We need a low-lift pallet truck that runs its routes on its own, and that a person can also take over, walking behind it or standing on it. Our customers are warehouses that move pallets between docks and racking all day and are short of drivers on the night shift. Plan for 300 a year. It carries 2,500 kg with the load's centre 600 mm from the fork heel, and a rider of up to 120 kg. The pallets are 1,000 x 1,200 mm ones with 100 mm high openings and 22 mm bottom boards, and the pick-up stands take 685 mm over both forks. Loads are up to 1.9 m tall with the pallet, and the truck has to find its way with one on the forks. Carry pallets at least 80 mm clear of the floor.

Aisles are tight: turn within a 1.9 m radius, no wider than 1.1 m, no longer than 2.1 m when nobody is riding, and under the 2.6 m doors. It travels between sites on a van's tail lift, so keep it below 800 kg with its battery. Floors are indoor concrete with hollows of up to 4 mm, plus a short 5% dock ramp. We want 9 km/h laden and six hours between charges; the chargers on site are 48 V. People walk in the same aisles, so it has to satisfy ISO 3691-1 and 3691-4, and ISO 6292 for the brakes.

We have our own lathes, mills, laser, press brake, welding bay and paint line. Foundries, a forge, die casters, plastic and rubber moulders, extruders, a gear cutter, spring makers and the usual hydraulics and electronics suppliers are all within a day's drive.

---

**What the truck has to carry**

The worst case is 2,500 kg, the truck's own 720 kg and a 120 kg rider: 32.8 kN on the floor. The drive wheel sits 1,360 mm behind the load rollers, so the rollers take 24.5 kN x 995/1,360 = 17.9 kN of the payload. With the forks up they stand 38 mm nearer, and take 24.5 kN x 995/1,322 = 18.4 kN. With the truck's share I estimate 10.2 kN per fork, or 10.5 raised, and 11.2 kN on the drive wheel with a rider aboard.

**1. Wheels under the load, not a counterweight**

A counterbalanced truck would carry the load about 700 mm ahead of its front axle, with its own centre perhaps 600 mm behind. It would need 2,500 x 700/600 = 2.9 t, against a limit of 800 kg. So rollers run inside the fork tips.

**2. One steered drive wheel on the centre line**

Two fixed driven wheels would be simpler. But the load rollers can't swivel, so they would scrub sideways in every turn. One wheel that steers 90° each way turns the truck about a point between its rollers. The far rear corner then sweeps 1.71 m. Two sprung casters, 560 mm apart, steady the frame.

**3. A lift that also works the fork tips**

The fork frame, with the battery, rises 120 mm from the drive frame. Vertical slides would guide it, but the tips would still need a linkage of their own. A parallelogram of 200 mm links does both jobs: its lower levers are welded to a 70 mm torsion bar, which also pushes a rod down each fork to swing the roller arm. The bar keeps both forks level. The price is a 9 mm fore-and-aft shift in mid-lift; a strip behind each side cover closes that gap.

- Two 45 mm cylinders lift about 2,850 kg: 28 kN over 2 x 1,590 mm² is 88 bar. The relief valve opens at 115.
- Each rod carries 10.2 kN x 168/32.3 = 53 kN. The 45 x 30 mm bar alone would buckle at 254 kN over the 909 mm between the rod's pins; the threaded adjuster lowers that.

**4. Forks for a 100 mm opening**

Fork tops lie at 85 mm, which leaves 15 mm. Each fork is a folded 6 mm S355 channel with two 12 mm spines. The tips hold the arm's pivot, pads and ramps, so they are steel castings. Their underside rises to 33 mm at the nose, and an entry wheel climbs the 22 mm boards. Each pair of 85 mm polyurethane rollers rocks on a bogie, so both share the load.

**5. Traction, steering and grip**

| Axis | Needed | Available |
|---|---|---|
| Drive, level, 2% rolling drag | 0.66 kN x 0.125 m = 82 Nm | 170 Nm rated (8 Nm x 22.3 x 0.95) |
| Drive, 5% ramp | 2.3 kN x 0.125 m = 290 Nm | 500 Nm peak |
| Steering at standstill | 0.6 x 11.2 kN x 75/4 mm = 126 Nm | 225 Nm (2.4 Nm x 105 x 0.9) |

The 2.5 kW motor stands upright on the carrier and doesn't turn with the wheel, so its leads don't twist. A spur pair and a bevel set drive the wheel shaft. The shaft's 40 mm shoulder sees 11.2 kN x 52 mm = 582 Nm, or 93 MPa, so it is heat-treated 42CrMo4 in two tapered roller bearings. A sealed crossed-roller ring carries the gear case.

Two springs of 262 N/mm press the carrier down. It can drop 5 mm below the casters and rise 15.

**6. Brakes that grow with the load**

A spring brake strong enough for 2,500 kg would tip the empty truck onto its drive end. The springs give 9 Nm, and lift pressure raises that to 32 Nm. Laden that is 32 x 22.3/0.125 m = 5.7 kN, or 17.4% of the weight; ISO 6292 asks 16.7% at 9 km/h.

**7. Room for a person, without the length**

A fixed platform makes the truck 2.31 m long. This one folds, held up by two gas struts, and leaves 1.90 m. Padded guard arms lock beside the rider. The tiller works sensors only; a mechanical link would swing it about whenever the truck steers itself.

**8. Eyes above the load**

On the deck, a lidar would look straight into a 1.9 m load. On an aluminium pole on the drive frame, its window is at about 2.2 m; the lifted load ends near 2.0 m. Two scanners and a touch edge guard the drive end. A camera in the arch finds the pallet.

**9. Battery and wiring**

The 48 V, 100 Ah battery sits upright behind the forks. It rises between guides and comes out forwards under the mast's bridge. The lid pulls off by hand to reach the isolating plug. Five leads loop between the two frames. Tiller leads pass its hollow spindle, tip leads follow the fork spines, and three hoses serve the cylinders and the brake.

**Making 300 a year**

- *Frames, forks, levers, platform:* laser-cut S235 and S355, folded, welded and painted. Pin holes are reamed in line after welding, and clevises leave 2 mm a side for shims.
- *Gear case:* iron sand casting on one core, with all seats machined.
- *Fork tips:* steel sand castings with 1.2° draft. *Roller arms:* investment castings with reamed and bored seats.
- *Shafts, pins, housings:* turned; the lift linkage's pins are hardened and ground.
- *Lid, deck, rear cover:* vacuum-formed ABS, because they are large. Their sides lean and the edges are trimmed.
- *Tiller and sensor-head shells:* injection-moulded, since they need bosses inside; 3 mm walls, 1° draft.
- *Pole and tiller slide:* aluminium extrusions.
- *Bought:* motors, brake, bevel set, bearings, cylinders, power pack, battery, casters, struts, controllers and sensors.

**Assembly and service**

1. Weld and coat the frames.
2. Build the gear case, then add ring, carrier, motors and wheel.
3. Fit the drive unit, casters, power pack, cylinders and upper links to the drive frame.
4. Fit torsion bar, rods, arms and bogies to the fork frame.
5. Join and shim the frames; close the sides.
6. Add deck, tiller, electrical panel, rear cover, guards and platform.
7. Mount the mast, then lower the battery in.

In service, one 2 mm shim comes out above each caster for every 2 mm of tyre wear. Each fork is levelled through a small window in its top.

**Check against the brief**

- *2,500 kg at 600 mm:* met for the hydraulics. The fork heel's welds, estimated at 150 MPa, see that stress at every lift; their fatigue life has to be worked out, then tested. Missed with a 1,200 mm deep pallet that touches the arch's load sensors: its centre is at 691 mm, and for the same roller load it may weigh only 2,290 kg. To carry 2,500 kg there, rollers, arms, rods, torsion bar and heel must be worked out afresh for 24.5 kN x 1,086/1,322 = 20.1 kN, with the forks up.
- *Stands:* met, 685 mm over both forks.
- *Pallets:* met where no bottom board lies across the forks, with 15 mm under the opening's roof. Missed where one does: on a board of usual width both rollers of a bogie stand at once, and the fork rises about 22 mm. No board may lie where the rollers and their arms swing down, about 790 to 1,052 mm from the heel. Forks and rollers would have to stay below 100 - 22 = 78 mm, which weakens both: do any of your pallets have boards across the forks?
- *Rider of 120 kg:* to be tested, on a rear corner of the platform.
- *Loads 1.9 m tall:* met; the lidar looks out about 0.2 m above them.
- *80 mm clear:* met; 105 mm nominal, about 97 at the heel once the suspension sinks.
- *Turning:* met with the platform folded, 1.71 m, or 2.087 - 0.225 = 1.86 m at the end of a tiller pulled fully down; missed with a rider on it, 2.09 m. A platform 2.09 - 1.90 = 0.19 m shorter would leave 0.45 - 0.19 = 0.26 m to stand on; may riders step off and fold it in the tightest aisles?
- *Size:* met; 1.90 m folded with the tiller upright, up to 2.05 m when driven on foot, 0.96 m wide, 2.33 m high. With the tiller at its longest and pulled fully down, where the truck brakes, it is 2,087 mm long, and 2,096 mm with the 9 mm shift in mid-lift. That is why the tiller draws out by only 70 mm: 100 mm would add 30 x sin 60° = 26 mm, and be 13 mm too much even without the shift.
- *Mass:* met, 720 kg.
- *Hollows of 4 mm:* met; with 2 mm of tyre wear before a shim comes out, the wheel must reach down 6 mm. The carrier drops 5 mm, and the frame follows on its sprung casters: even with 10 mm off the tread, the wheel carries 4.4 kN.
- *Ramp:* met on peak torque; motor heating is to be tested.
- *9 km/h laden:* met on power, 0.66 kN x 2.5 m/s = 1.65 kW of 2.5 kW; drive end first, the brake's slim margin is to be tested. Missed forks first: the tyre slides before the brake reaches 16.7%, so the controller holds 7 km/h, where 16.7% x 7/9 = 13% is asked; whether the tyre grips enough for that with the deeper pallet is to be tested. More would need brakes on the load rollers, for which the forks have no room; is 7 km/h enough that way?
- *Six hours:* not shown; 4.8 kWh allows 800 W on average, and laden travel at 9 km/h takes 1.65 kW at the wheel. How much of each hour does the truck travel laden? If the average comes out above 800 W, it needs a larger battery.
- *48 V chargers:* met on voltage; whether their plugs and charging curve suit the LiFePO4 battery is to be tested.
- *ISO 6292:* to be tested; the margin is slim.
- *ISO 3691-1 and -4:* to be tested. Forks first with a pallet on, no safety scanner looks ahead, only two tip sensors and the lidar above the load; that is the weakest point of driverless running. So the safety controller makes it travel drive end first, and allows forks first only at a creep, to pick up or set down, while a safe signal tells it that the place is closed to people. That signal and how to close the place off have to be worked out for each site; until then, picking up and setting down without a driver is missed.
- *300 a year:* the processes suit it; moulds for the small shells are not costed.

The model that follows has none of the changes that are still open. I won't release it without the safe signal for places closed to people, the fork parts proved for the deeper pallet, and your answers about the boards, the platform, the 7 km/h and the share of laden travel.

design.py (build123d, millimetres) builds the pieces and their assembly, and ends with product, the parts list, where each made piece names the folder of its shop programs. Its other words: bodies: what moves as one, the first standing still; joins: how the copies of a body hold; joints: a tree, each at 0 in the pose drawn; stops: copies that meet at the end of a range; loops: pins that close a linkage; couples: gears, screws, belts and cables; rolls: how it runs on the floor; springs: their two ends; cables: drawn only; order: each copy with the way it comes from, and how far; show: about six seconds of the product at work; along: threaded on before the wire is fixed; carries: the load of its use; yearly: how many are made in a year; spec: the ratings, loads, sizes and flows of such a product; drives: what moves each axis; tools: tool points with their payload; unit: two parts of one bought reducer or screw; tolerances: datums, sizes and fits that matter, by piece. Part 1 of 7:

FILE: design.py
"""Dual-mode autonomous pallet truck, 2,500 kg. x = 0 at the fork face, +x toward the fork tips; right is -y."""
import functools
import math

from build123d import *


SIDES = (-1, 1)
X, Y, Z = Vector(1, 0, 0), Vector(0, 1, 0), Vector(0, 0, 1)
CUT = Mode.SUBTRACT
PITCH = {3: 0.5, 4: 0.7, 5: 0.8, 6: 1, 8: 1.25, 10: 1.5, 12: 1.75, 16: 2, 20: 1.5}
CLEAR = {3: 3.4, 4: 4.5, 5: 5.5, 6: 6.6, 8: 9, 10: 11, 12: 13.5, 16: 17.5}
PANEL_HOLE, PANEL_THREAD = 22.5, 22  # IEC 60947-5-1 panel hole
SPACER_D, MAST_POST_D, KNOB_POST_D, PIN_HEAD, PIN_HEAD_T = 20, 30, 18, 28, 4
SHELL_WALL, DRAFT = 3, 1  # of the injection mouldings
ROOT_R, SHUT_OFF = SHELL_WALL / 2, 4  # their inside corners, and the lean of the faces where cavity and core shut on each other
EDGE_BREAK = 0.3  # brushed onto the laser-cut edges that a hand meets
TRIM = 6  # a formed sheet runs so far past its trimmed edge
BACKLASH, WASHER_T = 0.15, 1.6
RUNNING, TIGHT = 0.05, 0.04  # off a shaft that turns or slides; on one that is pressed in
SEAT_42, SEAT_47, SEAT_62, SEAT_75 = 41.98, 46.98, 61.98, 74.98  # N7 seats of the bearings 32004; 6204, 6005 and 32005; GE40; 33108
K5, G6 = 0.01, 0.01  # shafts are k5 under turning loads, and g6, a slip fit, under standing ones
DOWEL, DOWEL_SEAT, IRON_SEAT = 8, 7.97, 7.98  # cast iron takes less of a press
GROMMET_HOLES, SWITCH_D, PLUG_D, FINE = (12, 22), 12, 10, 1  # proximity switches, oil plugs and the index plunger have a 1 mm pitch


def sin(degrees):
    return math.sin(math.radians(degrees))


def cos(degrees):
    return math.cos(math.radians(degrees))


def tan(degrees):
    return math.tan(math.radians(degrees))


def ring_of(radius, angles, centre=(0, 0)):
    return [(centre[0] + radius * cos(a), centre[1] + radius * sin(a)) for a in angles]


def mirrored(half):
    """A half outline in (y, z), from the bottom up, completed on the other side."""
    return [*half, *[(-p[0], *p[1:]) for p in reversed(half)]]


def around(half):
    """A half outline in (x, y), completed across the centre line."""
    return [*half, *[(p[0], -p[1], *p[2:]) for p in reversed(half)]]


CORNERS = (45, 135, 225, 315)

# Forks: 180 x 55, 685 over both, for the 100 mm openings of an EN 13698 pallet
FORK_Y, FORK_W, FORK_LOW, FORK_TOP, FORK_T, FORK_R = 252.5, 180, 30, 85, 6, 8
SEAM_X, TAPER_X, NOSE_X, NOSE_W = 737, 1005, 1190, 96
TIP_LOW, TIP_ROOF, TIP_WALL, TIP_DRAFT = 15, 7, 13, 1.2
NOSE_RAMP_X, NOSE_LOW = 1099, 33  # the underside rises to the nose, over a pallet's 22 mm bottom boards
TONGUE_X, TONGUE_T, TONGUE_GAP = 660, 12, 1.5  # two tongues of the tip lap the spines, and skid back out over those boards
PAD_END, PAD_RUN, PAD_Y, KEEL_Z, KEEL_HALF = 826, 26, 64, 10, 9  # the tongues run on as pads, which carry the arm's pin right beside its bushes, with a keel under it
HEAD_ROOM_Y, ROOF_Z, LEAD_GROOVE = 30, FORK_TOP - FORK_T, (63, 70, 76, 71)  # the roof is milled over the rod's head; the groove of the sensor's lead: cutter, bottom, top, depth in y
ADJUSTER_WINDOW = (660, 706, 45)  # from, to, half width
ROLLER_WINDOW = (886, 1042, 45)
TYRE_RELIEF, RELIEF_R = 5, 6  # a chamfer under that window's front edge, and its run-out: the front roller rises there as it climbs a bottom board
EAR_SLOT = (766, PAD_END, 37, PAD_Y)
NOSE_SLOT = (NOSE_X + 9, 63, 46, 60)  # cutter's centre and diameter, bottom, top
TIP_SENSOR_HOLES = [(x, s * 16) for x in (1141, 1168) for s in SIDES]
ENTRY_X, ENTRY_Z, ENTRY_D, ENTRY_W, ENTRY_PIN, ENTRY_BORE = 1085, 33, 44, 90, 12, 14
SEAT_12, ENTRY_HALF = 11.97, ENTRY_W / 2 - 1.25  # a 12 mm dowel's seat; half the wheel, between its bushes' flanges

# Battery box
BOX_Y, BOX_TOP, WALL_T, WALL_FLANGE, LID_TILT, LID_L = 390, 808, 6, 40, 15.5, 216
SPINE_T, SPINE_TOP = 12, 70
PLATE_Y = FORK_Y + FORK_W / 2 - FORK_T  # outer face of the side plates
SHELF_Z, SHELF_T, BULKHEAD_X, BULKHEAD_T, BULKHEAD_TOP = 230, 10, -196, 12, 865
BULKHEAD_WINDOW = (30, 698, 90, 50)  # y, z, width, height
BEAM_W, BEAM_H, BEAM_Z = 40, 100, FORK_TOP - FORK_T
GUSSET_T = 25  # a gusset beside each inner spine widens its joint with the heel beam
COVER_T, COVER_REAR, DECK_Z = 3, -318, 868
COVER_SCREWS = [(-284, 554), (-286, 96), (-164, 47)]
COVER_STAYS = [(-53, 757), (-180, 757), (-53, 545)]  # posts on the cover's back, round the stop button, screwed from inside the box
SIDE_STOP, SIDE_GAUGE = (-112, 757), (-114, 610)
START_BUTTON, CHARGE_SOCKET = {-1: (-119, 533), 1: (-112, 345)}, {-1: (-116, 408), 1: (-116, 245)}
SOCKET_BODY, SOCKET_SCREWS = (76, 56, 36), [(a * 45, b * 38) for a in SIDES for b in SIDES]  # the body behind the flange
BATTERY = (-193, -23, 307, 275)  # from, to, half width, height: it is hoisted out between the front wall and the mast's bridge
GUIDE, GUIDE_LEAD_IN, GUIDE_Y, GUIDE_X = (15, 20, 480), 60, 280, -175  # four bars and the bulkhead guide it within 3 mm, clear of the plug and leads on the front wall
POLES_X, BATTERY_POLES, DISTRIBUTOR_BOLTS = -120, (20, 52), [(-105, -98), (-105, -12)]
PLUG_H, CHARGE_PORT, BMS_PORT = 64, (-43, 0), (-165, -5)  # the battery's plug, its fused charging terminals and its CAN socket
LOOP_Z, SIGNAL_LOOP, CAMERA_LOOP, BMS_LOOP = 692, (36, 712), (23, 712), (12, 712)  # where the leads between the frames pass the bulkhead; they rise beside the computer
BATTERY_BOLTS, BATTERY_STUDS = ([(x, s * 120) for s in SIDES] for x in (-160, -42))
SHELF_WAYS = [(-55, s * 316) for s in SIDES]
LID_WALL, LID_H, PULL_X, PULL_Z, PULL_WINDOW, PULL_FRAME = 3.1, 28, -164, 50.5, (34, 70), 5
LID_CATCH, LID_BRACKET_Z, LID_BRACKET_W = (-108, 364), (-50, 8), 40  # two ball studs in grommets hold the lid, so that a hand pulls it off and reaches the battery's plug (EN 1175)
ARCH_DEPTH, ARCH_FACE_T, BAND_T = 85, 4, 3
ARCH_OUT = [(300, FORK_TOP), (300, 335, 8), (190, 510, 8)]
ARCH_IN = [(178, FORK_TOP), (178, 290, 12), (130, 352, 12)]
ARCH_WINDOW = (172, 372, 472)  # half width, bottom, top
ARCH_SCREWS = [(s * y, z) for y, z in ((240, 190), (215, 390)) for s in SIDES]
STRIP_Y, STRIP_Z, STRIP_SIZE, STRIP_PITCH = 237, 214, (58, 208, 6), 160
CAMERA_Z, CAMERA_PITCH = 425, 110
FRONT_WAYS = [(0, CAMERA_Z), *[(s * STRIP_Y, STRIP_Z + 50) for s in SIDES]]

# Lift linkage: a parallelogram of 200 mm links that swing evenly about the level
# At 2,500 kg each roller pair carries 10.2 kN, each push rod 53 kN and each ram 14 kN
STROKE, LINK_L, LINK_Y, LINK_T, LUG_T, LUG_GAP = 120, 200, 280, 20, 15, 27  # each clevis leaves 2 mm a side for the weldments; shims take that up
LINK_RUN = math.sqrt(LINK_L**2 - (STROKE / 2) ** 2)
LUG_YS = [s * (LINK_Y + k * (LUG_GAP + LUG_T) / 2) for s in SIDES for k in SIDES]
LUG_HALF = LUG_GAP / 2 + LUG_T
PIN_D, SEAT_D, BUSH_FLANGE, ROLL_PIN, KEEPER_AT = 20, 23, 1.5, 5, 5.5
BAR, BAR_D, BAR_THROW, BAR_HALF, JOURNAL_D, JOURNAL_L = (-100, 92), 70, 14, 296, 40, 27  # the bar lies off its journals, clear of the rod eyes
HOUSING_D, HOUSING_FLANGE, HOUSING_T, HOUSING_BOLTS = 76, 120, 12, ring_of(49, CORNERS)
BLOCK_T, BLOCK_REAR, BLOCK_LOW = 25, -175, 38  # a block inside each side plate takes the housing round its bearing
LEVER_FOOT = (BAR[0] - LINK_RUN, BAR[1] + STROKE / 2)
LINK_HEAD = (-236, 672)
LINK_FOOT = (LINK_HEAD[0] - LINK_RUN, LINK_HEAD[1] + STROKE / 2)
RAM_X, RAM_FOOT_Z, RAM_HEAD_Z, RAM_BORE = -262, 225, 600, 45
CRANK_R, CRANK_LEAN, EAR_R, EAR_LEAN = 41, 27, 33, 12
ROD_HEEL = (BAR[0] - CRANK_R * sin(CRANK_LEAN), BAR[1] - CRANK_R * cos(CRANK_LEAN))
BAR_MIDDLE = (BAR[0] + BAR_THROW * sin(CRANK_LEAN), BAR[1] + BAR_THROW * cos(CRANK_LEAN))
ARM_PIVOT = (797, 30)
ROD_TOE = (ARM_PIVOT[0] - EAR_R * sin(EAR_LEAN), ARM_PIVOT[1] + EAR_R * cos(EAR_LEAN))
ROD_SPAN = math.dist(ROD_HEEL, ROD_TOE)
ROD_WAY = Vector(ROD_TOE[0] - ROD_HEEL[0], 0, ROD_TOE[1] - ROD_HEEL[1]).normalized()
ROD_W, ROD_H, ROD_THREAD, ROD_IN, ROD_END_H, ROD_PIN_D, ROD_SEAT = 45, 30, 20, 22, 28, 25, 28
EYE_L, EYE_W, HEAD_L, HEAD_W = 80, 31, 90, 76
ADJUSTER_GAP, ADJUSTER_HEX, ADJUSTER_FLATS, LOCKNUT_T = 36, 12, 24, 6  # it lies under the fork's small window
ROD_END = ROD_SPAN - HEAD_L - ADJUSTER_GAP
ARM_Y, EAR_Y, ARM_CRANK = (53, 73), (40, 62), (838, 862, 870, 892)  # each side of the arm steps out from the pivot to the bogie: outside, then inside, from and to
ARM_PIN_D, ARM_PIN_SEAT, TIP_ROLL_PIN_L = 25, 28, 24
ROLLER_X, ROLLER_D, ROLLER_W, ROLLER_PITCH, CORE_D = 965, 85, 80, 90, 69
ROLLER_Z, CORE_GROOVES, GROOVE_W, GROOVE_DEPTH = ROLLER_D / 2, (10, 30), 4, 2  # the tyre locks into two grooves on each half of its core
ROCKER_Y, ROCKER_T, ROCKER_R, TRUNNION_L = 46, 10, 20, 30
ARM_SWING, BOGIE_ROCK, BOGIE_STOP_R, BOGIE_STOP_D, BOGIE_SLOT = 43.8, 12, 20, 6, 7.2  # the bogie rocks so far past the level at both ends of the lift

# Drive frame
DRIVE_X, SKIRT_FRONT, SKIRT_REAR, SKIRT_R, SKIRT_T, SKIRT_TOP = -395, -322, -620, 190, 8, 290
CHEEK_LOW, CHEEK_HIGH, BLUE_TOP = -412, -357, 866  # the slanted edge between steel and blue cover
VENTS, VENT_Z, VENT_PITCH, VENT_H = 8, 318, 23, 10
BASE_Z, BASE_T, EDGE_T, EDGE_Z = 45, 12, 22, (42, 68)  # laden, the edge clears the foot of a 10% ramp
BUMPER = [(-328, -408), (-385, -480, 70), (-710, -480, 160)]
SCANNER_ANGLE, SCANNER_R, HOOD_Z = 47, 42, 150
MAIN_Z, MAIN_T, MAIN_FRONT, SWING_R = 190, 20, -330, 175
TOP_Z, TOP_T = 845, 10
CASTER_X, CASTER_Y, CASTER_D, CASTER_W, CASTER_TRAIL = -440, 280, 115, 50, 35
CASTER_BOLTS, CASTER_PLATE = [(a * 32, b * 44) for a in SIDES for b in SIDES], (-44, 44, -55, 55)
CASTER_SHIMS, CASTER_SHIM_T = 3, 2
CASTER_TOP = MAIN_Z - CASTER_SHIMS * CASTER_SHIM_T
CHEEK_FRONT, CHEEK_REAR = -305, -485
PACK_BOLTS, LIFT_TRIPS, TRIP_R, LINK_R, SWITCH_GAP = [(-360, 575), (-360, 635)], (STROKE - 4, 4), 105, 22, 3
LIFT_SWITCHES = [ring_of(side * LINK_R, [swing + 90], ring_of(TRIP_R, [swing], LINK_FOOT)[0])[0]  # an edge of the upper link reaches them 4 mm before each end of the stroke
                 for lift, side in zip(LIFT_TRIPS, (1, -1)) for swing in [math.degrees(math.asin((lift - STROKE / 2) / LINK_L))]]
GAP_STRIP_W = 22
PACK_AT, PACK_Z = (-283, 160), 575
PANEL_T, PANEL_Z, PANEL_BOLTS = 6, (470, 795), (665, 780)
PANEL_X = CHEEK_REAR - PANEL_T
PANEL_Y = LINK_Y - LUG_GAP / 2
BLUE_WALL, BULGE_X, KNOB_Y, KNOB_Z, BLUE_SCREW = 2.6, -632, 160, 662, (-376, 825)
APRON, APRON_Z, APRON_NOTCH = (150, 172), 243, (84, 128, 262)  # the blue cover dips over the platform's hinge: half widths below and above; a notch for each lug
GROOVE_Z, CREASE = (736, 752), ((712, 112), (325, 150))  # the groove under its ledge, and the creases that run down from there: z, y
STUD_D, STUD_HOLE, STUD_SUNK = 14, 14.5, 8
DECK_WALL, DECK_H, TRAY_H, WELL_H, CONSOLE_H = 3.5, 35, 23, 54, 127
CONSOLE_Y, CONSOLE_REAR, CONSOLE_CREST, CONSOLE_SLOPE, DECK_FRONT = 135, -620, -540, 11.5, -214
DECK_STOP, DECK_KEY, DECK_SCREWS = (-385, -268), (-365, -203), [(-425, -200), (-425, 200)]

# Electrics. Each unit: length, width, height
UNITS = {"Traction controller": (150, 120, 70), "Steering controller": (110, 80, 45), "Main contactor": (60, 50, 70), "Fuse block": (90, 44, 36), "Steering fuse": (40, 22, 28),
         "Navigation computer": (130, 110, 50), "Safety controller": (90, 90, 50), "Network switch": (70, 60, 32), "Converter": (100, 80, 40), "Head module": (70, 44, 30)}
ON_PANEL = {"Traction controller": (-82, 682), "Steering controller": (-82, 520), "Main contactor": (30, 730), "Fuse block": (100, 730), "Steering fuse": (40, 657)}  # y, z
UNDER_TOP = {"Navigation computer": (-288, -60), "Safety controller": (-290, -192), "Network switch": (-440, -170), "Converter": (-425, 165)}  # x, y
BOARD, BOARD_AT, BOARD_LIFT = (110, 80, 1.6), (65, 595), 6
BOARD_HOLES = [(a * (BOARD[0] / 2 - 5), b * (BOARD[1] / 2 - 5)) for a in SIDES for b in SIDES]
BOARD_PLUGS = {"supply": (-36, 30), "bus": (-8, 30), "contactor": (26, 30), "pump": (-34, -30), "valve": (-12, -30), "horn": (10, -30), "enable": (32, -30)}
HORN_AT, PANEL_WAYS = (75, 508), [(s * 198, z) for s in SIDES for z in (612, 738)]

# Drive unit, about the steering axis
WHEEL_D, WHEEL_W, RIM_D, WHEEL_BOLTS = 250, 75, 210, ring_of(38, range(0, 360, 72))
TYRE_BAND_D, PRESS_ON = 220, 0.22  # the press-on tyre's steel band, and its grip on the rim
AXLE_Z = WHEEL_D / 2
SPUR_M, SPUR_TEETH, BEVEL_TEETH = 2, (17, 53), (6, 43)
BEVEL_Y = SPUR_M * sum(SPUR_TEETH) / 2
SPUR_Z, SPUR_W, LOWER_SEAT_Z = 282, 22, 215
BEVEL_SHAFT, BEVEL_JOURNAL, BEVEL_TIP, PINION_BEARING_W, WHEEL_BEARING_W = 25, 20, 30, 15, 26  # the pinion's teeth are 30 across, so all that it carries goes on from its tail
CASE_IN, CASE_OUT, CASE_TOP, CASE_R, CASE_FLANGE_R, TUB_Z = 40, 120, 316, 98, 134, 262
CASE_NECK = [(175, 78, 43, 119), (225, 63, 41, 119), (TUB_Z + 4, 63, 41, 134)]  # it flares into the drum, and out to the tub's wall: z, half length, and from and to in y
INNER_SEAT_Y, CASE_HUB, OUTER_SEAT_Y, CASE_MOUTH = 52, 72, 112, 164
SEAL_LAND, CAGE_ROOM, SHAFT_CLIP = 50, 65, (37.5, 1.85)  # the DIN 3760 seal's land, and its seat, which is the bore of the shoulders behind the 33108 cups too; the DIN 471 groove: diameter, width
SHAFT_D, WHEEL_WEB, SHIM_T, DRAIN_R, OIL_LEVEL = 40, 13, 0.5, 68, (0, BEVEL_Y + 69, 290)  # the oil reaches the spur wheel
O_RING, O_RING_GROOVE = (160, 2), (-4.4, -1.8, 1.5)  # bore and cord; from, to and depth under the bore: 25% squeeze
CASE_BOLTS, CASE_COVER_BOLTS, COVER_DOWELS = ring_of(122, (55, 125, 195, 250, 290, 345)), ring_of(90, range(0, 360, 60)), ring_of(90, (90, 265))  # two case screws stand close beside the tub, where the wheel's load pulls at the joint
STEER_M, STEER_TEETH, STEER_SHIFT, STEER_T, STEER_ANGLE = 2.5, (16, 112), 0.3, 25, -45
STEER_AT = ring_of(STEER_M * sum(STEER_TEETH) / 2, [STEER_ANGLE])[0]
RING_D, RING_BORE, RING_RECESS, PILOT_NOSE, MOTOR_PILOT = 210, 90, 3, 8, 80  # the slewing ring is centred in the gear's recess and on the pilot ring
GEAR_TOP = CASE_TOP + STEER_T
RING_Z = GEAR_TOP - RING_RECESS
CASE_DOWELS, BREATHER_AT, INDEX_AT, INPUT_SEAL = ring_of(122, (15, 165)), (0, 119), CASE_BOLTS[3], (40, 52, 7)  # the index switch reads the heads of the case screws
DOWEL_SLIP, DOWEL_POSITION = 8.03, 0.05  # the steering gear's dowel holes, and the zone in which each of them and of the case's lies, so that both dowels go in
RING_OUTER_BOLTS, RING_INNER_BOLTS = (ring_of(r, [22.5 + 45 * k for k in range(8)]) for r in (93.5, 56.5))
CARRIER_Z, CARRIER_T = 365, 20
MOTOR_Z = CARRIER_Z + CARRIER_T
MOTOR_H, BRAKE_H, BRAKE_R, MOTOR_BOLTS, BRAKE_BOLTS = 250, 52, 74, ring_of(92, CORNERS), ring_of(66, (0, 120, 240))
SERVO_BOLTS, ENCODER_BOLTS = ring_of(45, (0, 90, 180, 270)), ring_of(30, (90, 270))
SERVO_H, ROTOR_TOP, AIR_GAP, BOOSTER_PORT = 245, MOTOR_H + 40, 1.5, (0, BRAKE_R + 14, 37)  # each angle sensor stands that gap off its magnet
POST_Y, POST_D, POST_SEAT, POST_TOP, SLEEVE_D, TRAVEL, DROOP = 205, 40, 323, 502, 56, 15, 5
SLEEVE_Z = POST_SEAT + DROOP + 2
SLEEVE_L = POST_TOP - TRAVEL - SLEEVE_Z - 2
SPRING_WIRE, SPRING_D, SPRING_COILS, SPRING_FREE, CAP_T = 14, 86, 4, 125, 10  # 262 N/mm each

# Rider's platform and guard arms
HINGE = (-645, 215)
PLATFORM_Z, PLATFORM_X, PLATFORM_Y, PLATFORM_R, MAT_T, PAN_T, RIM_H = 190, (-670, -1120), 235, 60, 5, 4, 29
HINGE_ARM_Y, HINGE_LUG_Y, HINGE_LUG_T, PLATFORM_SWITCH = 98.5, 114, 12, (-634, 178)
MAT_GROOVES, MAT_GROOVE_ANGLE = [(-450, 148, 185), (-440, 205, 205), (-385, 222, 170), (-322, 222, 95)], 31  # at each rear corner: start and length
MAT_CHEVRONS = [[(-48, 222), (-200, 112)], [(-48, 168), (-155, 90)]]  # two grooves, one inside the other, open toward the hinge
SENSING_T, MAT_WAY, FOLDED_SWITCH_Z = 3, (-55, 165), 232  # the switch mat under the rubber, and its lead
HINGE_GAP, PAN_Z = SKIRT_REAR - HINGE[0], PLATFORM_Z - MAT_T - SENSING_T - PAN_T - HINGE[1]
STRUT_FOOT, STRUT_CRANK, STRUT_EYE, STRUT_PIN, STRUT_SHOULDER = (-635, 72), (-3, -33), 10, 10, 16  # two gas struts, near their dead centre when the platform is open
STRUT_HEAD = (HINGE[0] + STRUT_CRANK[0], HINGE[1] + STRUT_CRANK[1])
STRUT_L = math.dist(STRUT_FOOT, STRUT_HEAD)
STRUT_STROKE, STRUT_RESERVE = 50, 4  # the hinge arms end the swing both ways, with stroke to spare
STRUT_TRAVEL = math.dist(STRUT_FOOT, (HINGE[0] + STRUT_CRANK[1], HINGE[1] - STRUT_CRANK[0])) - STRUT_L
GUARD, GUARD_Y, GUARD_D, GUARD_BEND, GUARD_LEAN, GUARD_L = (-565, 950), 345, 34, 75, 7, 480
GUARD_START, GUARD_SCREW_YS, GOOSENECK_Y, GOOSENECK_T, GUARD_BOLTS = 72, (86, 106), 54, 12, ring_of(31, range(0, 360, 60))
GUARD_WALL, GUARD_SCREW_HOLE, TIE_D, HINGE_SEAT, HINGE_R, PAD_FROM, PAD_L, PAD_W = 4.5, 10.2, 53, 47, 38, 120, 425, 120
GOOSENECK_FOOT, GOOSENECK_NECK, HINGE_BARREL, RIB_H = (-490, -385), (869, 916), 50, 50  # a rib under the top plate leads a rider's weight on one arm to the frame's cheeks

# Tiller
TILLER_X, TILLER_Z, TILLER_TILT, TILLER_TURN = -432, 1013, 60, 90
COLUMN_D, COLUMN_H, COLUMN_BOLTS, STOP_R = 92, 71, ring_of(36, CORNERS), 36
YOKE_Z, YOKE_T, YOKE_Y, THRUST_T = 945, 6, 25.6, 1  # between its thrust washers the stem floats 0.1 each way
YOKE_OUT = YOKE_Y + YOKE_T / 2
STOP_D, BUFFER_D, STOP_OFF, STOP_ARM = 12, 20, 30, 40  # two buffered dowels meet the stem so far from its pivot
TILT_STOPS = [(STOP_OFF, STOP_ARM), (-STOP_OFF * cos(TILLER_TILT) - STOP_ARM * sin(TILLER_TILT), -STOP_OFF * sin(TILLER_TILT) + STOP_ARM * cos(TILLER_TILT))]
PEG_Z, ARBOR_D, ARBOR_END, MAGNET, TILT_SENSOR_BOLTS = 55, 35, 70, (10, 3), ring_of(24, (90, 270))  # the return spring lies on the pin's far end, the tilt sensor over its near end
STEM, STEM_WALL, STEM_R, STEM_Z, STEM_WAY_Z, NECK_SCREWS = 40, 4, 6, (-23, 275), 70, [(-11, 290), (11, 290)]
SLIDE, SLIDE_R, SLIDE_BORE, SLIDE_Z, SLIDE_STOP_Z = 31.8, 2.5, 17, (95, 305), 160
HEIGHT_SETTINGS, PLUNGER_Z, PLUNGER_D, PLUNGER_PIN, PLUNGER_STROKE = (0, 35, 70), 135, 10, 5, 5  # at its longest and fully down, the tiller keeps the truck within 2.1 m
GRIP_Z, GRIP_D, LOOP_Y, HORN_Z, MODE_Z, ROCKER_AT = 380, 32, 172, 388, 330, (86, 297)
THUMB_PAD = (46, 94, 238, 280)  # y and z
SHELL_SCREWS, GRIP_SCREWS, TIE_SCREWS = ([(s * y, z) for s in SIDES for y, z in points] for points in ([(110, 226)], [(LOOP_Y, 285), (159, 358)], [(98, GRIP_Z)]))  # from the rider's side
GRIP_TIE, TIE_FLATS = (220, 12, 5), 88  # length, diameter, and over the flats that start at that y: it joins the ends of both loops through the throttle's hollow shaft
THROTTLE_SWING, THROTTLE_COLLAR, THROTTLE_SHAFT, THROTTLE_LUG = 35, 22, 17, (20, 14, 12)  # the lug that stops it: half angle, half length, radius
ANGLE_SENSOR_BOLTS = ring_of(38, (90, 270))

# Mast
MAST_X, LEG, LEG_Y, FOOT_Z, FOOT_T = -265, (80, 40, 3), (190, 80), 904, 8
MAST_BOLTS = [(0, 350), (0, 255)]
BRIDGE_Z, BRIDGE_T, BRIDGE_NOSE, BRIDGE_Y = 1150, 10, -78, 52
BRIDGE_HALF, BRIDGE_END, BRIDGE_ROUND = 42, 104, 8  # its ends are rounded into the legs
POLE_X, POLE, POLE_R, POLE_WALL, POLE_STRIP, POLE_L = -135, 60, 15, 3, 7, 1000
POLE_PORTS = [(a * 19, b * 19) for a in SIDES for b in SIDES]
SCREEN_Z, SCREEN_BACK, SCREEN_BOLTS, SCREEN_PITCH = 1605, -200, (-20, 20), 96
HEAD_Z, HEAD_H, HEAD_Y, HEAD_X, HEAD_CHIN = 1865, 340, 58, (-110, 50), (-37, 80)
HEAD_SCREWS, BEACON_AT, LAMP_AT, SPEAKER_AT, STATUS_Z = (40, 268), (-38, 106), (-25, 188), (-32, 306), 294
ANTENNA_AT, LEDGE_Z, HEIGHT, HEAD_SEAM_Z, SPEAKER_D = (-55, 82), 257, 2330, 92, 50
MODULE_Z, HEAD_WAY_Z = 220, 150  # radio and lamp module, and the cable way under it
LIDAR_BOLTS, LIDAR_PLATE_T = [(-39, 0), (39, 0)], 8


# Drawing aids

def on(point, way=Z, across=None):
    """The place at a point, with its z along a direction."""
    return Location(Plane(origin=point, x_dir=across, z_dir=way))


def xz(point, y=0):
    return Vector(point[0], y, point[1])


def path(points, closed=False):
    """Lines through (x, y) or (x, y, corner radius)."""
    spots, stops = [Vector(p[0], p[1]) for p in points], []
    for k, here in enumerate(spots):
        if len(points[k]) < 3:
            stops.append((here, None, here))
            continue
        back, ahead = (spots[k - 1] - here).normalized(), (spots[(k + 1) % len(spots)] - here).normalized()
        half, r = back.get_angle(ahead) / 2, points[k][2]
        stops.append((here + back * (r / tan(half)), here + (back + ahead).normalized() * (r / sin(half) - r), here + ahead * (r / tan(half))))
    edges = []
    for k, (start, middle, end) in enumerate(stops):
        if middle is not None:
            edges.append(Edge.make_three_point_arc(start, middle, end))
        if (closed or k + 1 < len(stops)) and (end - stops[(k + 1) % len(stops)][0]).length > 1e-6:
            edges.append(Edge.make_line(end, stops[(k + 1) % len(stops)][0]))
    return Wire(edges)


def outline(points):
    """A face inside corners (x, y) or (x, y, radius)."""
    area = sum(a[0] * b[1] - b[0] * a[1] for a, b in zip(points, [*points[1:], points[0]]))
    return Face(path(points if area > 0 else points[::-1], closed=True))


def shifted(points, by, closed=False):
    """The corners moved to the left of their direction of travel; radii follow."""
    spots, out = [Vector(p[0], p[1]) for p in points], []
    for k, here in enumerate(spots):
        before = (here - spots[k - 1]).normalized() if k or closed else None
        after = (spots[(k + 1) % len(spots)] - here).normalized() if k + 1 < len(spots) or closed else before
        before = after if before is None else before
        moved = here + Z.cross(before + after) * (by / (1 + before.dot(after)))
        out.append((moved.X, moved.Y, *[r - math.copysign(1, before.cross(after).Z) * by for r in points[k][2:]]))
    return out


def band(points, thickness):
    """The section of a bent strip that lies to the left of a line."""
    return outline([*points, *reversed(shifted(points, thickness))])


def lobes(*circles):
    """The outline that wraps circles (x, y, radius), given anticlockwise."""
    turns = [math.degrees(math.atan2(b[1] - a[1], b[0] - a[0]) - math.acos((a[2] - b[2]) / math.dist(a[:2], b[:2]))) for a, b in zip(circles, [*circles[1:], circles[0]])]
    edges = []
    for k, (here, after) in enumerate(zip(circles, [*circles[1:], circles[0]])):
        sweep_angle = (turns[k] - turns[k - 1]) % 360
        arc = ring_of(here[2], (turns[k - 1], turns[k - 1] + sweep_angle / 2, turns[k]), here)
        edges += [Edge.make_three_point_arc(*arc), Edge.make_line(arc[2], ring_of(after[2], [turns[k]], after)[0])]
    return Face(Wire(edges))


def oblong(x0, x1, y0, y1, radius=None):
    return outline([(x, y, radius) if radius else (x, y) for x, y in ((x0, y0), (x1, y0), (x1, y1), (x0, y1))])


def toothed(module, teeth, shift=0):
    """An involute wheel of 20 degrees with a tooth on +x."""
    pitch_r = module * teeth / 2
    base, root, tip = pitch_r * cos(20), pitch_r - (1.25 - shift) * module, pitch_r + (1 + shift) * module

    def half(r):
        lean = math.acos(min(base / r, 1))
        thick = module * (math.pi / 2 + 2 * shift * tan(20)) - BACKLASH
        return math.degrees(thick / (2 * pitch_r) + tan(20) - math.radians(20) - math.tan(lean) + lean)

    low, edges = max(base, root), []
    radii = [low, (2 * low + tip) / 3, tip]
    for k in range(teeth):
        a = 360 * k / teeth
        rise, fall = ([ring_of(r, [a + s * half(r)])[0] for r in radii] for s in SIDES)
        feet = ring_of(root, (a - half(low), a + half(low), a + 180 / teeth, a + 360 / teeth - half(low)))
        edges += [Edge.make_line(feet[0], rise[0])] if base > root else []
        edges += [Edge.make_three_point_arc(*rise), Edge.make_three_point_arc(rise[2], ring_of(tip, [a])[0], fall[2]), Edge.make_three_point_arc(*fall[::-1])]
        edges += [Edge.make_line(fall[0], feet[1])] if base > root else []
        edges.append(Edge.make_three_point_arc(*feet[1:]))
    return Face(Wire(edges))


def raise_face(face, plane, start, end, mode=Mode.ADD):
    """Extrudes a face, drawn on a plane, between two distances from it."""
    extrude(plane.offset(start) * face, amount=end - start, dir=plane.z_dir, mode=mode)


def spin(profile, place=Location(), mode=Mode.ADD):
    """Revolves a profile of (radius, z) about the z of a place."""
    revolve(place * (Plane.XZ * outline(profile)), Axis(place), mode=mode)


def barrel(point, way, d, length, mode=Mode.ADD):
    add(Solid.make_cylinder(d / 2, length, Plane(origin=point, z_dir=way)), mode=mode)


def block(x0, x1, y0, y1, z0, z1, radius=None, mode=Mode.ADD):
    raise_face(oblong(x0, x1, y0, y1, radius), Plane.XY, z0, z1, mode)


def drill(point, way, d, depth):
    barrel(point, way, d, depth, CUT)


def tap(point, way, d, depth):
    """A blind thread, with the core hole and the drill's point beyond it."""
    core, deep = (d - PITCH[d]) / 2, depth + 3 * PITCH[d]
    spin([(0, 0), (d / 2, 0), (d / 2, depth), (core, depth), (core, deep), (0, deep + core / tan(59))], on(point, way), CUT)


def countersink(point, way, d, depth):
    """The seat of an ISO 10642 screw."""
    spin([(0, 0), (1.12 * d, 0), (CLEAR[d] / 2, 1.12 * d - CLEAR[d] / 2), (CLEAR[d] / 2, depth), (0, depth)], on(point, way), CUT)


def punch(points, d):
    """Round holes in the sketch."""
    with Locations(*points):
        Circle(d / 2, mode=CUT)


def keyway(bore, width, depth):
    """A bore with a DIN 6885 keyway toward +x, in the sketch."""
    Circle(bore / 2, mode=CUT)
    add(oblong(0, bore / 2 + depth, -width / 2, width / 2), mode=CUT)


def key_seat(radius, width, length, depth, z):
    """A DIN 6885 key's pocket on the +x side of a shaft."""
    raise_face(lobes((0, z - (length - width) / 2, width / 2), (0, z + (length - width) / 2, width / 2)), Plane.YZ, radius - depth, radius + 1, CUT)


def drafted(points, height, lean, wall=0, edge=0):
    """A block on an anticlockwise outline, with leaning sides and a rounded top edge; with a wall, the room inside it, which runs past its lower edge."""
    inset = wall / cos(lean)
    with BuildPart() as p:
        loft([Pos(0, 0, z) * outline(shifted(points, inset + z * tan(lean), True)) for z in (-TRIM if wall else 0, height - wall)], ruled=True)
        if edge:
            fillet(p.edges().group_by(Axis.Z)[-1], edge - wall)
    return p.part


def shell_of(outside, room, windows, notches=()):
    with BuildPart() as p:
        add(outside)
        add(room, mode=CUT)
        for window in (*windows, *notches):
            add(window, mode=CUT)
    return p.part


def sharp_edges(part, hollow):
    """The edges at which two faces meet in a hollow angle, or in a ridge."""
    normals = {}
    for face in part.faces():
        for edge in face.edges():
            normals.setdefault(edge, []).append(face.normal_at(edge @ 0.5))
    return [edge for edge, ways in normals.items() if ways[0].get_angle(ways[-1]) > 25 and part.is_inside(edge @ 0.5 + (ways[0] - ways[-1]).normalized() * 0.2) == hollow]


def break_edges(part, thickness, size):
    """Chamfers the outline and the windows of a cut sheet, on both faces."""
    if size:
        chamfer([edge for edge in sharp_edges(part, hollow=False) if not edge.is_closed and abs(edge.length - thickness) > 0.01], size)


def rounded_box(x0, x1, y0, y1, r):
    return [(x0, y0, r), (x1, y0, r), (x1, y1, r), (x0, y1, r)]


def hollow(points, floor, depth, lean, wall=0):
    """The room of a recess whose floor has that outline."""
    with BuildPart() as p:
        loft([Pos(0, 0, floor + z) * outline(shifted(points, -wall / cos(lean) - z * tan(lean), True)) for z in (-wall, depth)], ruled=True)
    return p.part


# Fork frame

CHANNEL_LINE = mirrored([(FORK_W / 2, FORK_LOW), (FORK_W / 2, FORK_TOP, FORK_R + FORK_T)])


def make_fork_channel(edge=EDGE_BREAK):
    with BuildPart() as p:
        with BuildSketch(Plane.YZ.offset(-WALL_T)):
            add(band(CHANNEL_LINE, FORK_T))
        extrude(amount=SEAM_X + WALL_T)
        block(*ADJUSTER_WINDOW[:2], -ADJUSTER_WINDOW[2], ADJUSTER_WINDOW[2], FORK_LOW, FORK_TOP, 5, CUT)
        break_edges(p.part, FORK_T, edge)
    return p.part


TIP_PARTING = FORK_TOP - TIP_ROOF


def tongue():
    """Lies along a spine's inner face, and grows out of the tip's wall."""
    out, wall = FORK_W / 2 - FORK_T - SPINE_T - TONGUE_GAP, FORK_W / 2 - TIP_WALL + 3
    plan = [(TONGUE_X, out - TONGUE_T, 4), (PAD_END - 6, out - TONGUE_T, 12), (PAD_END + PAD_RUN, wall), (SEAM_X + 0.5, wall), (SEAM_X + 0.5, out), (TONGUE_X, out, 4)]
    with BuildPart() as p:
        loft([Pos(0, 0, TIP_PARTING - z) * outline(shifted(plan, z * tan(TIP_DRAFT), True)) for z in (0, TIP_PARTING - KEEL_Z)], ruled=True)
        raise_face(outline([(TONGUE_X - 1, FORK_LOW + 1), (TONGUE_X - 1, 0), (SEAM_X + 42, 0), (SEAM_X + 42, TIP_LOW)]), Plane.XZ, -FORK_W, FORK_W, CUT)
    return p.part


def under_the_tip():
    """What lies below the tip's lower edge: a keel under the arm's pin, and a ramp to the nose."""
    x = ARM_PIVOT[0]
    return outline([(SEAM_X + 42, TIP_LOW), (SEAM_X + 42, 0), (NOSE_X + 1, 0), (NOSE_X + 1, NOSE_LOW), (NOSE_RAMP_X, TIP_LOW), (PAD_END + PAD_RUN + 6, TIP_LOW), (x + KEEL_HALF, KEEL_Z), (x - KEEL_HALF, KEEL_Z)])


def fork_tip_casting():
    plan = around([(SEAM_X, -FORK_W / 2), (TAPER_X, -FORK_W / 2, 300), (NOSE_X, -NOSE_W / 2, 18)])
    inside = shifted(plan, TIP_WALL, True)
    room = around([(SEAM_X - 10, inside[0][1]), inside[1], inside[2]])
    drop = TIP_PARTING - KEEL_Z
    with BuildPart() as p:
        loft([Pos(0, 0, TIP_PARTING - z) * outline(shifted(plan, z * tan(TIP_DRAFT), True)) for z in (0, drop)], ruled=True)
        loft([Pos(0, 0, TIP_PARTING - z) * outline(shifted(room, -z * tan(TIP_DRAFT) + 1, True)) for z in (0, drop + 1)], ruled=True, mode=CUT)
        for s in SIDES:  # pads that guide the entry wheel
            pad = rounded_box(ENTRY_X - 14, ENTRY_X + 14, *sorted((s * (ENTRY_W / 2 - 3), s * 64)), 4)
            loft([Pos(0, 0, TIP_PARTING - z) * outline(shifted(pad, z * tan(TIP_DRAFT), True)) for z in (0, drop)], ruled=True)
        raise_face(outline([(SEAM_X - 1, FORK_LOW + 2), (SEAM_X - 1, 0), (SEAM_X + 42, 0), (SEAM_X + 42, TIP_LOW)]), Plane.XZ, -FORK_W, FORK_W, CUT)
        add([tongue(), tongue().mirror(Plane.XZ)])
        raise_face(under_the_tip(), Plane.XZ, -FORK_W, FORK_W, CUT)
        loft([Pos(0, 0, TIP_PARTING + z) * outline([(SEAM_X + z * tan(TIP_DRAFT), c[1]) if c[0] < SEAM_X + 20 else c for c in shifted(plan, inset, True)])
              for z, inset in ((0, 0), (3.5, 0.9), (5.8, 3), (TIP_ROOF, 7))], ruled=True)
        windows = [(*ROLLER_WINDOW[:2], -ROLLER_WINDOW[2], ROLLER_WINDOW[2]), *[(*EAR_SLOT[:2], *sorted((s * EAR_SLOT[2], s * EAR_SLOT[3]))) for s in SIDES]]
        for window in windows:
            add(hollow(rounded_box(*window, 6), TIP_PARTING, TIP_ROOF, 3), mode=CUT)
    return p.part


def make_fork_tip():
    """Butt-welded to the channel and both spines, and fillet-welded along its tongues."""
    with BuildPart() as p:
        add(fork_tip_casting())
        block(EAR_SLOT[0] - 2, PAD_END + PAD_RUN, -PAD_Y, PAD_Y, 0, ROOF_Z, 10, CUT)
        block(SEAM_X - 10, EAR_SLOT[0], -HEAD_ROOM_Y, HEAD_ROOM_Y, 0, ROOF_Z, mode=CUT)
        saw_d, low, high, deep = LEAD_GROOVE
        block(EAR_SLOT[0] + 4 - saw_d / 2, PAD_END + saw_d / 2 + 10, -deep, deep, low, high, saw_d / 2, CUT)
        drill(xz(ARM_PIVOT, -FORK_W), Y, ARM_PIN_D, 2 * FORK_W)
        block(ENTRY_X - 16, ENTRY_X + 16, -ENTRY_W / 2, ENTRY_W / 2, TIP_LOW, ENTRY_ROOM, mode=CUT)
        with BuildSketch(Plane.XY.offset(TIP_PARTING)):
            with Locations((RELIEF_X, 0)):
                SlotOverall(2 * ROLLER_WINDOW[2], 2 * RELIEF_R, rotation=90)
        extrude(amount=RELIEF_R - 0.5, taper=45, mode=CUT)
        drill((ENTRY_X, -FORK_W, ENTRY_Z), Y, SEAT_12, 2 * FORK_W)
        drill(xz(ARM_PIVOT, TIP_PIN_Y), Z, ROLL_PIN, FORK_TOP)  # from above only: to free the arm's pin, its spring pin is punched right into it
        drill((NOSE_SLOT[0], 0, NOSE_SLOT[2]), Z, NOSE_SLOT[1], NOSE_SLOT[3] - NOSE_SLOT[2])
        for x, y in TIP_SENSOR_HOLES:
            countersink((x, y, FORK_TOP), -Z, 4, TIP_ROOF)
    return p.part


TIP_PIN_Y, ENTRY_ROOM = FORK_W / 2 - TIP_WALL / 2 - 0.5, ENTRY_Z + ENTRY_D / 2 + 2
RELIEF_X = ROLLER_WINDOW[1] + TYRE_RELIEF - RELIEF_R


def lid_line(x):
    """The height of the lid's lower edge."""
    return BOX_TOP - x * tan(LID_TILT)


WALL_LINE = around([(-WALL_FLANGE, -BOX_Y), (0, -BOX_Y, FORK_R + WALL_T)])


def make_front_wall(edge=EDGE_BREAK):
    r = FORK_R + WALL_T
    with BuildPart() as p:
        with BuildSketch(Plane.XY.offset(FORK_LOW)):
            add(band(WALL_LINE, WALL_T))
        extrude(amount=BOX_TOP - FORK_LOW)
        for s in SIDES:
            ear = outline([(-WALL_FLANGE, BOX_TOP), (-r - 2, BOX_TOP), (-r - 2, lid_line(-r - 2)), (-WALL_FLANGE, lid_line(-WALL_FLANGE))])
            raise_face(ear, Plane.XZ, *sorted((s * BOX_Y, s * (BOX_Y - WALL_T))))
        with BuildSketch(Plane.YZ):
            with Locations(*[(s * FORK_Y, 0) for s in SIDES]):
                add(outline(mirrored([(FORK_W / 2 + 0.2, 0), (FORK_W / 2 + 0.2, FORK_TOP + 0.2, FORK_R + FORK_T)])))
            with Locations(*ARCH_SCREWS):
                Circle(CLEAR[8] / 2)
            with Locations(*[(s * CAMERA_PITCH / 2, CAMERA_Z) for s in SIDES]):
                Circle(6 / 2)
            with Locations(*FRONT_WAYS):
                Circle(GROMMET_HOLES[0] / 2)
        extrude(amount=-WALL_T, mode=CUT)
        break_edges(p.part, WALL_T, edge)
    return p.part


SPINE = [(-WALL_T, SPINE_TOP), (SEAM_X, SPINE_TOP), (SEAM_X, FORK_LOW)]
BULKHEAD_REAR = BULKHEAD_X - BULKHEAD_T


def make_side_plate(edge=EDGE_BREAK):
    with BuildPart() as p:
        with BuildSketch(Plane.XZ):
            add(outline([*SPINE, (-196, FORK_LOW), (-300, 72, 10), (-300, 572, 10), (BULKHEAD_REAR, 572, 12), (BULKHEAD_REAR, BULKHEAD_TOP), (-WALL_T, BOX_TOP - 12)]))
            punch([BAR], HOUSING_D)
            punch(COVER_STAYS, CLEAR[8])
            punch([(BAR[0] + x, BAR[1] + z) for x, z in HOUSING_BOLTS], 10)
            add(oblong(-165, -68, 250, 790, 25), mode=CUT)  # room behind the side fittings
        extrude(amount=SPINE_T / 2, both=True)
        break_edges(p.part, SPINE_T, edge)
    return p.part


def make_bearing_block(bore=HOUSING_D):
    """Welded all round to the side plate, and behind and under the heel beam, where the welds see 100 MPa at the rated load; the torsion bar's journal comes up through its slot."""
    beam, toe, top, slot = -WALL_T - BEAM_W, -WALL_T - 4, BEAM_Z + BEAM_H, JOURNAL_D / 2 + 2
    with BuildPart() as p:
        with BuildSketch(Plane.XZ):
            add(outline([(-55, BLOCK_LOW, 20), (toe, 60), (toe, BEAM_Z), (beam, BEAM_Z), (beam, top), (-125, top, 40), (BLOCK_REAR, 135, 30), (BLOCK_REAR, BLOCK_LOW, 20)]))
            punch([BAR], bore)
            add(oblong(BAR[0] - slot, BAR[0] + slot, 0, BAR[1]), mode=CUT)
            punch([(BAR[0] + x, BAR[1] + z) for x, z in HOUSING_BOLTS], 10)
        extrude(amount=BLOCK_T / 2, both=True)
    return p.part


def make_inner_spine(edge=EDGE_BREAK):
    with BuildPart() as p:
        with BuildSketch(Plane.XZ):
            add(outline([*SPINE, (-WALL_T - BEAM_W, FORK_LOW, 10), (-WALL_T - BEAM_W, BEAM_Z), (-WALL_T, BEAM_Z)]))
        extrude(amount=SPINE_T / 2, both=True)
        break_edges(p.part, SPINE_T, edge)
    return p.part


def make_heel_gusset():
    """Welded to the inner spine, the heel beam and the front wall; flush seams are ground to a vee, 8 deep. The spine is first welded through to the beam, from the fork's side."""
    with BuildPart() as p:
        with BuildSketch(Plane.XZ):
            add(outline([(-WALL_T, FORK_LOW), (-WALL_T - BEAM_W, FORK_LOW, 10), (-WALL_T - BEAM_W, BEAM_Z), (-WALL_T, BEAM_Z)]))
        extrude(amount=GUSSET_T / 2, both=True)
    return p.part


def make_heel_beam():
    """Hands the inner spines' share of the rod force and of the forks' bending to the side plates."""
    with BuildPart() as p:
        Box(BEAM_W, 2 * (PLATE_Y - SPINE_T), BEAM_H)
    return p.part


def make_battery_shelf():
    half = PLATE_Y - SPINE_T
    with BuildPart() as p:
        with BuildSketch():
            add(oblong(BULKHEAD_X, -WALL_T, -half, half))
            punch(BATTERY_BOLTS, CLEAR[10])
            punch(BATTERY_STUDS, CLEAR[16])
            with Locations(*SHELF_WAYS):
                Rectangle(24, 30, mode=CUT)
        extrude(amount=SHELF_T)
    return p.part


def make_battery_guide():
    """Stands off its wall toward +x; its top is cut to a lead-in."""
    thick, width, length = GUIDE
    rise = thick / 2 * tan(GUIDE_LEAD_IN)
    with BuildPart() as p:
        with BuildSketch(Plane.XZ):
            add(outline([(0, 0), (thick, 0), (thick, length - rise), (0, length + rise)]))
        extrude(amount=width / 2, both=True)
    return p.part

def make_bulkhead():
    half = PLATE_Y - SPINE_T
    with BuildPart() as p:
        with BuildSketch(Plane.YZ):
            add(oblong(-half, half, SHELF_Z, BULKHEAD_TOP))
            with Locations(BULKHEAD_WINDOW[:2]):
                RectangleRounded(*BULKHEAD_WINDOW[2:], 20, mode=CUT)
            punch(ARCH_SCREWS[2:], 24)  # for a driver
        extrude(amount=BULKHEAD_T)
    return p.part


def make_lift_lug():
    with BuildPart() as p:
        with BuildSketch(Plane.XZ):
            add(outline([(BULKHEAD_REAR, 535), (-290, 572, 25), (-290, 625, 25), (-256, 700, 22), (BULKHEAD_REAR, 700)]))
            punch([(RAM_X, RAM_HEAD_Z), LINK_HEAD], PIN_D)
        extrude(amount=LUG_T / 2, both=True)
    return p.part


def spacer_thread(size):
    return 2 * size + 2


def spacer(d, length, thread):
    """A round post with a blind thread in its free end."""
    with BuildPart() as p:
        spin([(0, 0), (d / 2, 0), (d / 2, length - 1), (d / 2 - 1, length), (0, length)])
        tap((0, 0, length), -Z, thread, spacer_thread(thread))
    return p.part


def make_cover_spacer():
    return spacer(SPACER_D, BOX_Y - COVER_T - PLATE_Y, 8)


def side_cover(side, edge):
    front, rear = -WALL_FLANGE - 1, -LID_L * cos(LID_TILT)
    with BuildPart() as p:
        with BuildSketch(Plane.XZ):
            add(outline([(front, FORK_LOW), (front, lid_line(front)), (rear, lid_line(rear)), (COVER_REAR, lid_line(rear), 3), (COVER_REAR, 54, 3), (-270, 54, 20), (-198, FORK_LOW, 20)]))
            punch(COVER_SCREWS, CLEAR[8])
            punch([SIDE_STOP, START_BUTTON[side], *([SIDE_GAUGE] if side < 0 else [])], PANEL_HOLE)
            with Locations(CHARGE_SOCKET[side]):
                RectangleRounded(SOCKET_BODY[0] + 1, SOCKET_BODY[1] + 1, 4, mode=CUT)
                punch(SOCKET_SCREWS, CLEAR[5])
        extrude(amount=COVER_T / 2, both=True)
        break_edges(p.part, COVER_T, edge)
    return p.part


def make_right_cover(edge=EDGE_BREAK):
    return side_cover(-1, edge)


def make_left_cover(edge=EDGE_BREAK):
    return side_cover(1, edge)


LID_PLACE = Location((0, 0, BOX_TOP + 0.3), (0, LID_TILT, 0))


@functools.cache
def lid_form(wall):
    """The lid's outside, or with a wall its inside, on its lower edge."""
    with BuildPart() as p:
        add(drafted(rounded_box(-LID_L, 0, -BOX_Y, BOX_Y, 18), LID_H, 6, wall, 10))
        for rear, front, rise, start in ((150, 200, 3.5, -24), (92, 140, 9, -44)):  # two wedges that grow out of the slope
            with BuildPart(mode=Mode.PRIVATE) as wedge:
                plan = around([(-LID_L + 14 - start - 9 * (rise < 5), -rear - 22, 40), (30, -front - 22, 40)])
                add(Location((start, 0, LID_H), (0, rise, 0)) * Pos(0, 0, -36) * drafted(plan, 36, 28, wall, 9))
                block(-LID_L + 4 + wall, -16, -BOX_Y, BOX_Y, LID_H - 9, 80, mode=Mode.INTERSECT)
            add(wedge.part)
        add(hollow(rounded_box(-128, -40, -36, 36, 10), LID_H + 3, 30, 50, wall), mode=CUT)  # a hand recess that runs out toward the front
        add(Pos(PULL_X, 0, LID_H - 2) * drafted(rounded_box(-40, 40, -60, 60, 24), PULL_Z - LID_H + 2, 24, wall, 9))  # the seat of the pull
        for s in SIDES:  # troughs that run out toward the front
            add(Location((-44, 0, LID_H), (0, -5, 0)) * hollow(rounded_box(-140, 20, *sorted((s * 232, s * 312)), 14), 0, 16, 46, wall), mode=CUT)
    return p.part


def make_lid():
    with BuildPart() as p:
        add(lid_form(0))
        add(lid_form(LID_WALL), mode=CUT)
        raise_face(Pos(PULL_X, 0) * pull_outline(), Plane.XY, PULL_Z - 2 * LID_WALL, PULL_Z, CUT)
    return p.part


def pull_outline(over=0):
    """The window of the lid's pull, grown by so much."""
    x, y = (size / 2 + over for size in PULL_WINDOW)
    return oblong(-x, x, -y, y, 7 + over)


LID_BRACKET_LINE = [(LID_CATCH[1] + 14, LID_BRACKET_Z[1]), (PLATE_Y, LID_BRACKET_Z[1], 2 * WALL_T), (PLATE_Y, LID_BRACKET_Z[0])]


def make_lid_bracket():
    with BuildPart() as p:
        with BuildSketch(Plane.YZ):
            add(band(LID_BRACKET_LINE, WALL_T))
        extrude(amount=LID_BRACKET_W / 2, both=True)
        drill((0, LID_CATCH[1], LID_BRACKET_Z[1]), -Z, GROMMET_HOLES[0], WALL_T)
    return p.part


ARCH_BACK = ARCH_DEPTH - ARCH_FACE_T
STRIP_SCREWS = [(s * STRIP_Y, STRIP_Z + k * STRIP_PITCH / 2) for s in SIDES for k in SIDES]


def make_arch_face(edge=EDGE_BREAK):
    with BuildPart() as p:
        with BuildSketch(Plane.YZ.offset(ARCH_BACK)):
            add(outline([*mirrored(ARCH_OUT), *reversed(mirrored(ARCH_IN))]))
            add(oblong(-ARCH_WINDOW[0], ARCH_WINDOW[0], *ARCH_WINDOW[1:], 8), mode=CUT)
            punch(STRIP_SCREWS, CLEAR[4])
            punch([(s * STRIP_Y, STRIP_Z + 50) for s in SIDES], 8)
        extrude(amount=ARCH_FACE_T)
        break_edges(p.part, ARCH_FACE_T, edge)
    return p.part


BAND_LINE, SOFFIT_LINE = mirrored(ARCH_OUT), mirrored(ARCH_IN)[::-1]
TRAY_LINE = mirrored([(ARCH_WINDOW[0], ARCH_OUT[-1][1] - BAND_T), (ARCH_WINDOW[0], ARCH_WINDOW[1], 8)])


def arch_band(line):
    with BuildPart() as p:
        with BuildSketch(Plane.YZ):
            add(band(line, BAND_T))
        extrude(amount=ARCH_BACK)
    return p.part


def make_arch_band():
    return arch_band(BAND_LINE)


def make_arch_soffit():
    return arch_band(SOFFIT_LINE)


def make_arch_tray():
    return arch_band(TRAY_LINE)


def make_arch_spacer():
    return spacer(SPACER_D, ARCH_BACK, 8)


# Lift linkage

JOURNAL_FIT = 0.021  # m6, for the spherical plain bearings GE40


def journal():
    r, end = (JOURNAL_D + JOURNAL_FIT) / 2, BAR_HALF + JOURNAL_L
    return [(r, BAR_HALF), (r, end - 1), (r - 1, end), (0, end)]


def make_torsion_bar():
    """The rods bend it with 3.05 kNm: 90 MPa at the lever welds, 118 at the journals."""
    with BuildPart() as p:
        barrel((BAR_THROW, 0, -BAR_HALF), Z, BAR_D, 2 * BAR_HALF)
        for s in SIDES:
            spin([(0, BAR_HALF), *journal()], on((0, 0, 0), Z * s))
    return p.part


def lever(*far_end):
    with BuildPart() as p:
        with BuildSketch(Plane.XZ):
            add(lobes((*BAR_MIDDLE, BAR_D / 2 + 9), *[(*point, 24) for point in far_end], (*ROD_HEEL, 24)))
            punch([BAR_MIDDLE], BAR_D + 0.3)
            punch([ROD_HEEL], ROD_SEAT)
            if far_end:
                punch(far_end, SEAT_D)
        extrude(amount=LINK_T / 2, both=True)
    return p.part


def make_lift_lever():
    return lever(LEVER_FOOT)


def make_rod_lever():
    return lever()


HOUSING_L, BAR_BEARING_W = PLATE_Y - BAR_HALF - 3, (28, 22)  # the widths of its inner and outer ring


def make_bar_housing():
    r, bore, floor = HOUSING_D / 2 - RUNNING / 2, SEAT_62 / 2, BAR_BEARING_W[1] + 0.5 - HOUSING_L
    with BuildPart() as p:
        spin([(bore + 0.5, -HOUSING_L), (r - 1, -HOUSING_L), (r, 1 - HOUSING_L), (r, 0), (HOUSING_FLANGE / 2, 0), (HOUSING_FLANGE / 2, HOUSING_T), (27, HOUSING_T), (27, floor), (bore, floor),
              (bore, 0.5 - HOUSING_L)])
        for x, y in HOUSING_BOLTS:
            drill((x, y, 0), Z, CLEAR[10], HOUSING_T)
    return p.part


def make_upper_link():
    with BuildPart() as p:
        with BuildSketch(Plane.XZ):
            add(lobes((*LINK_HEAD, LINK_R), (*LINK_FOOT, LINK_R)))
            punch([LINK_HEAD, LINK_FOOT], SEAT_D)
        extrude(amount=LINK_T / 2, both=True)
    return p.part
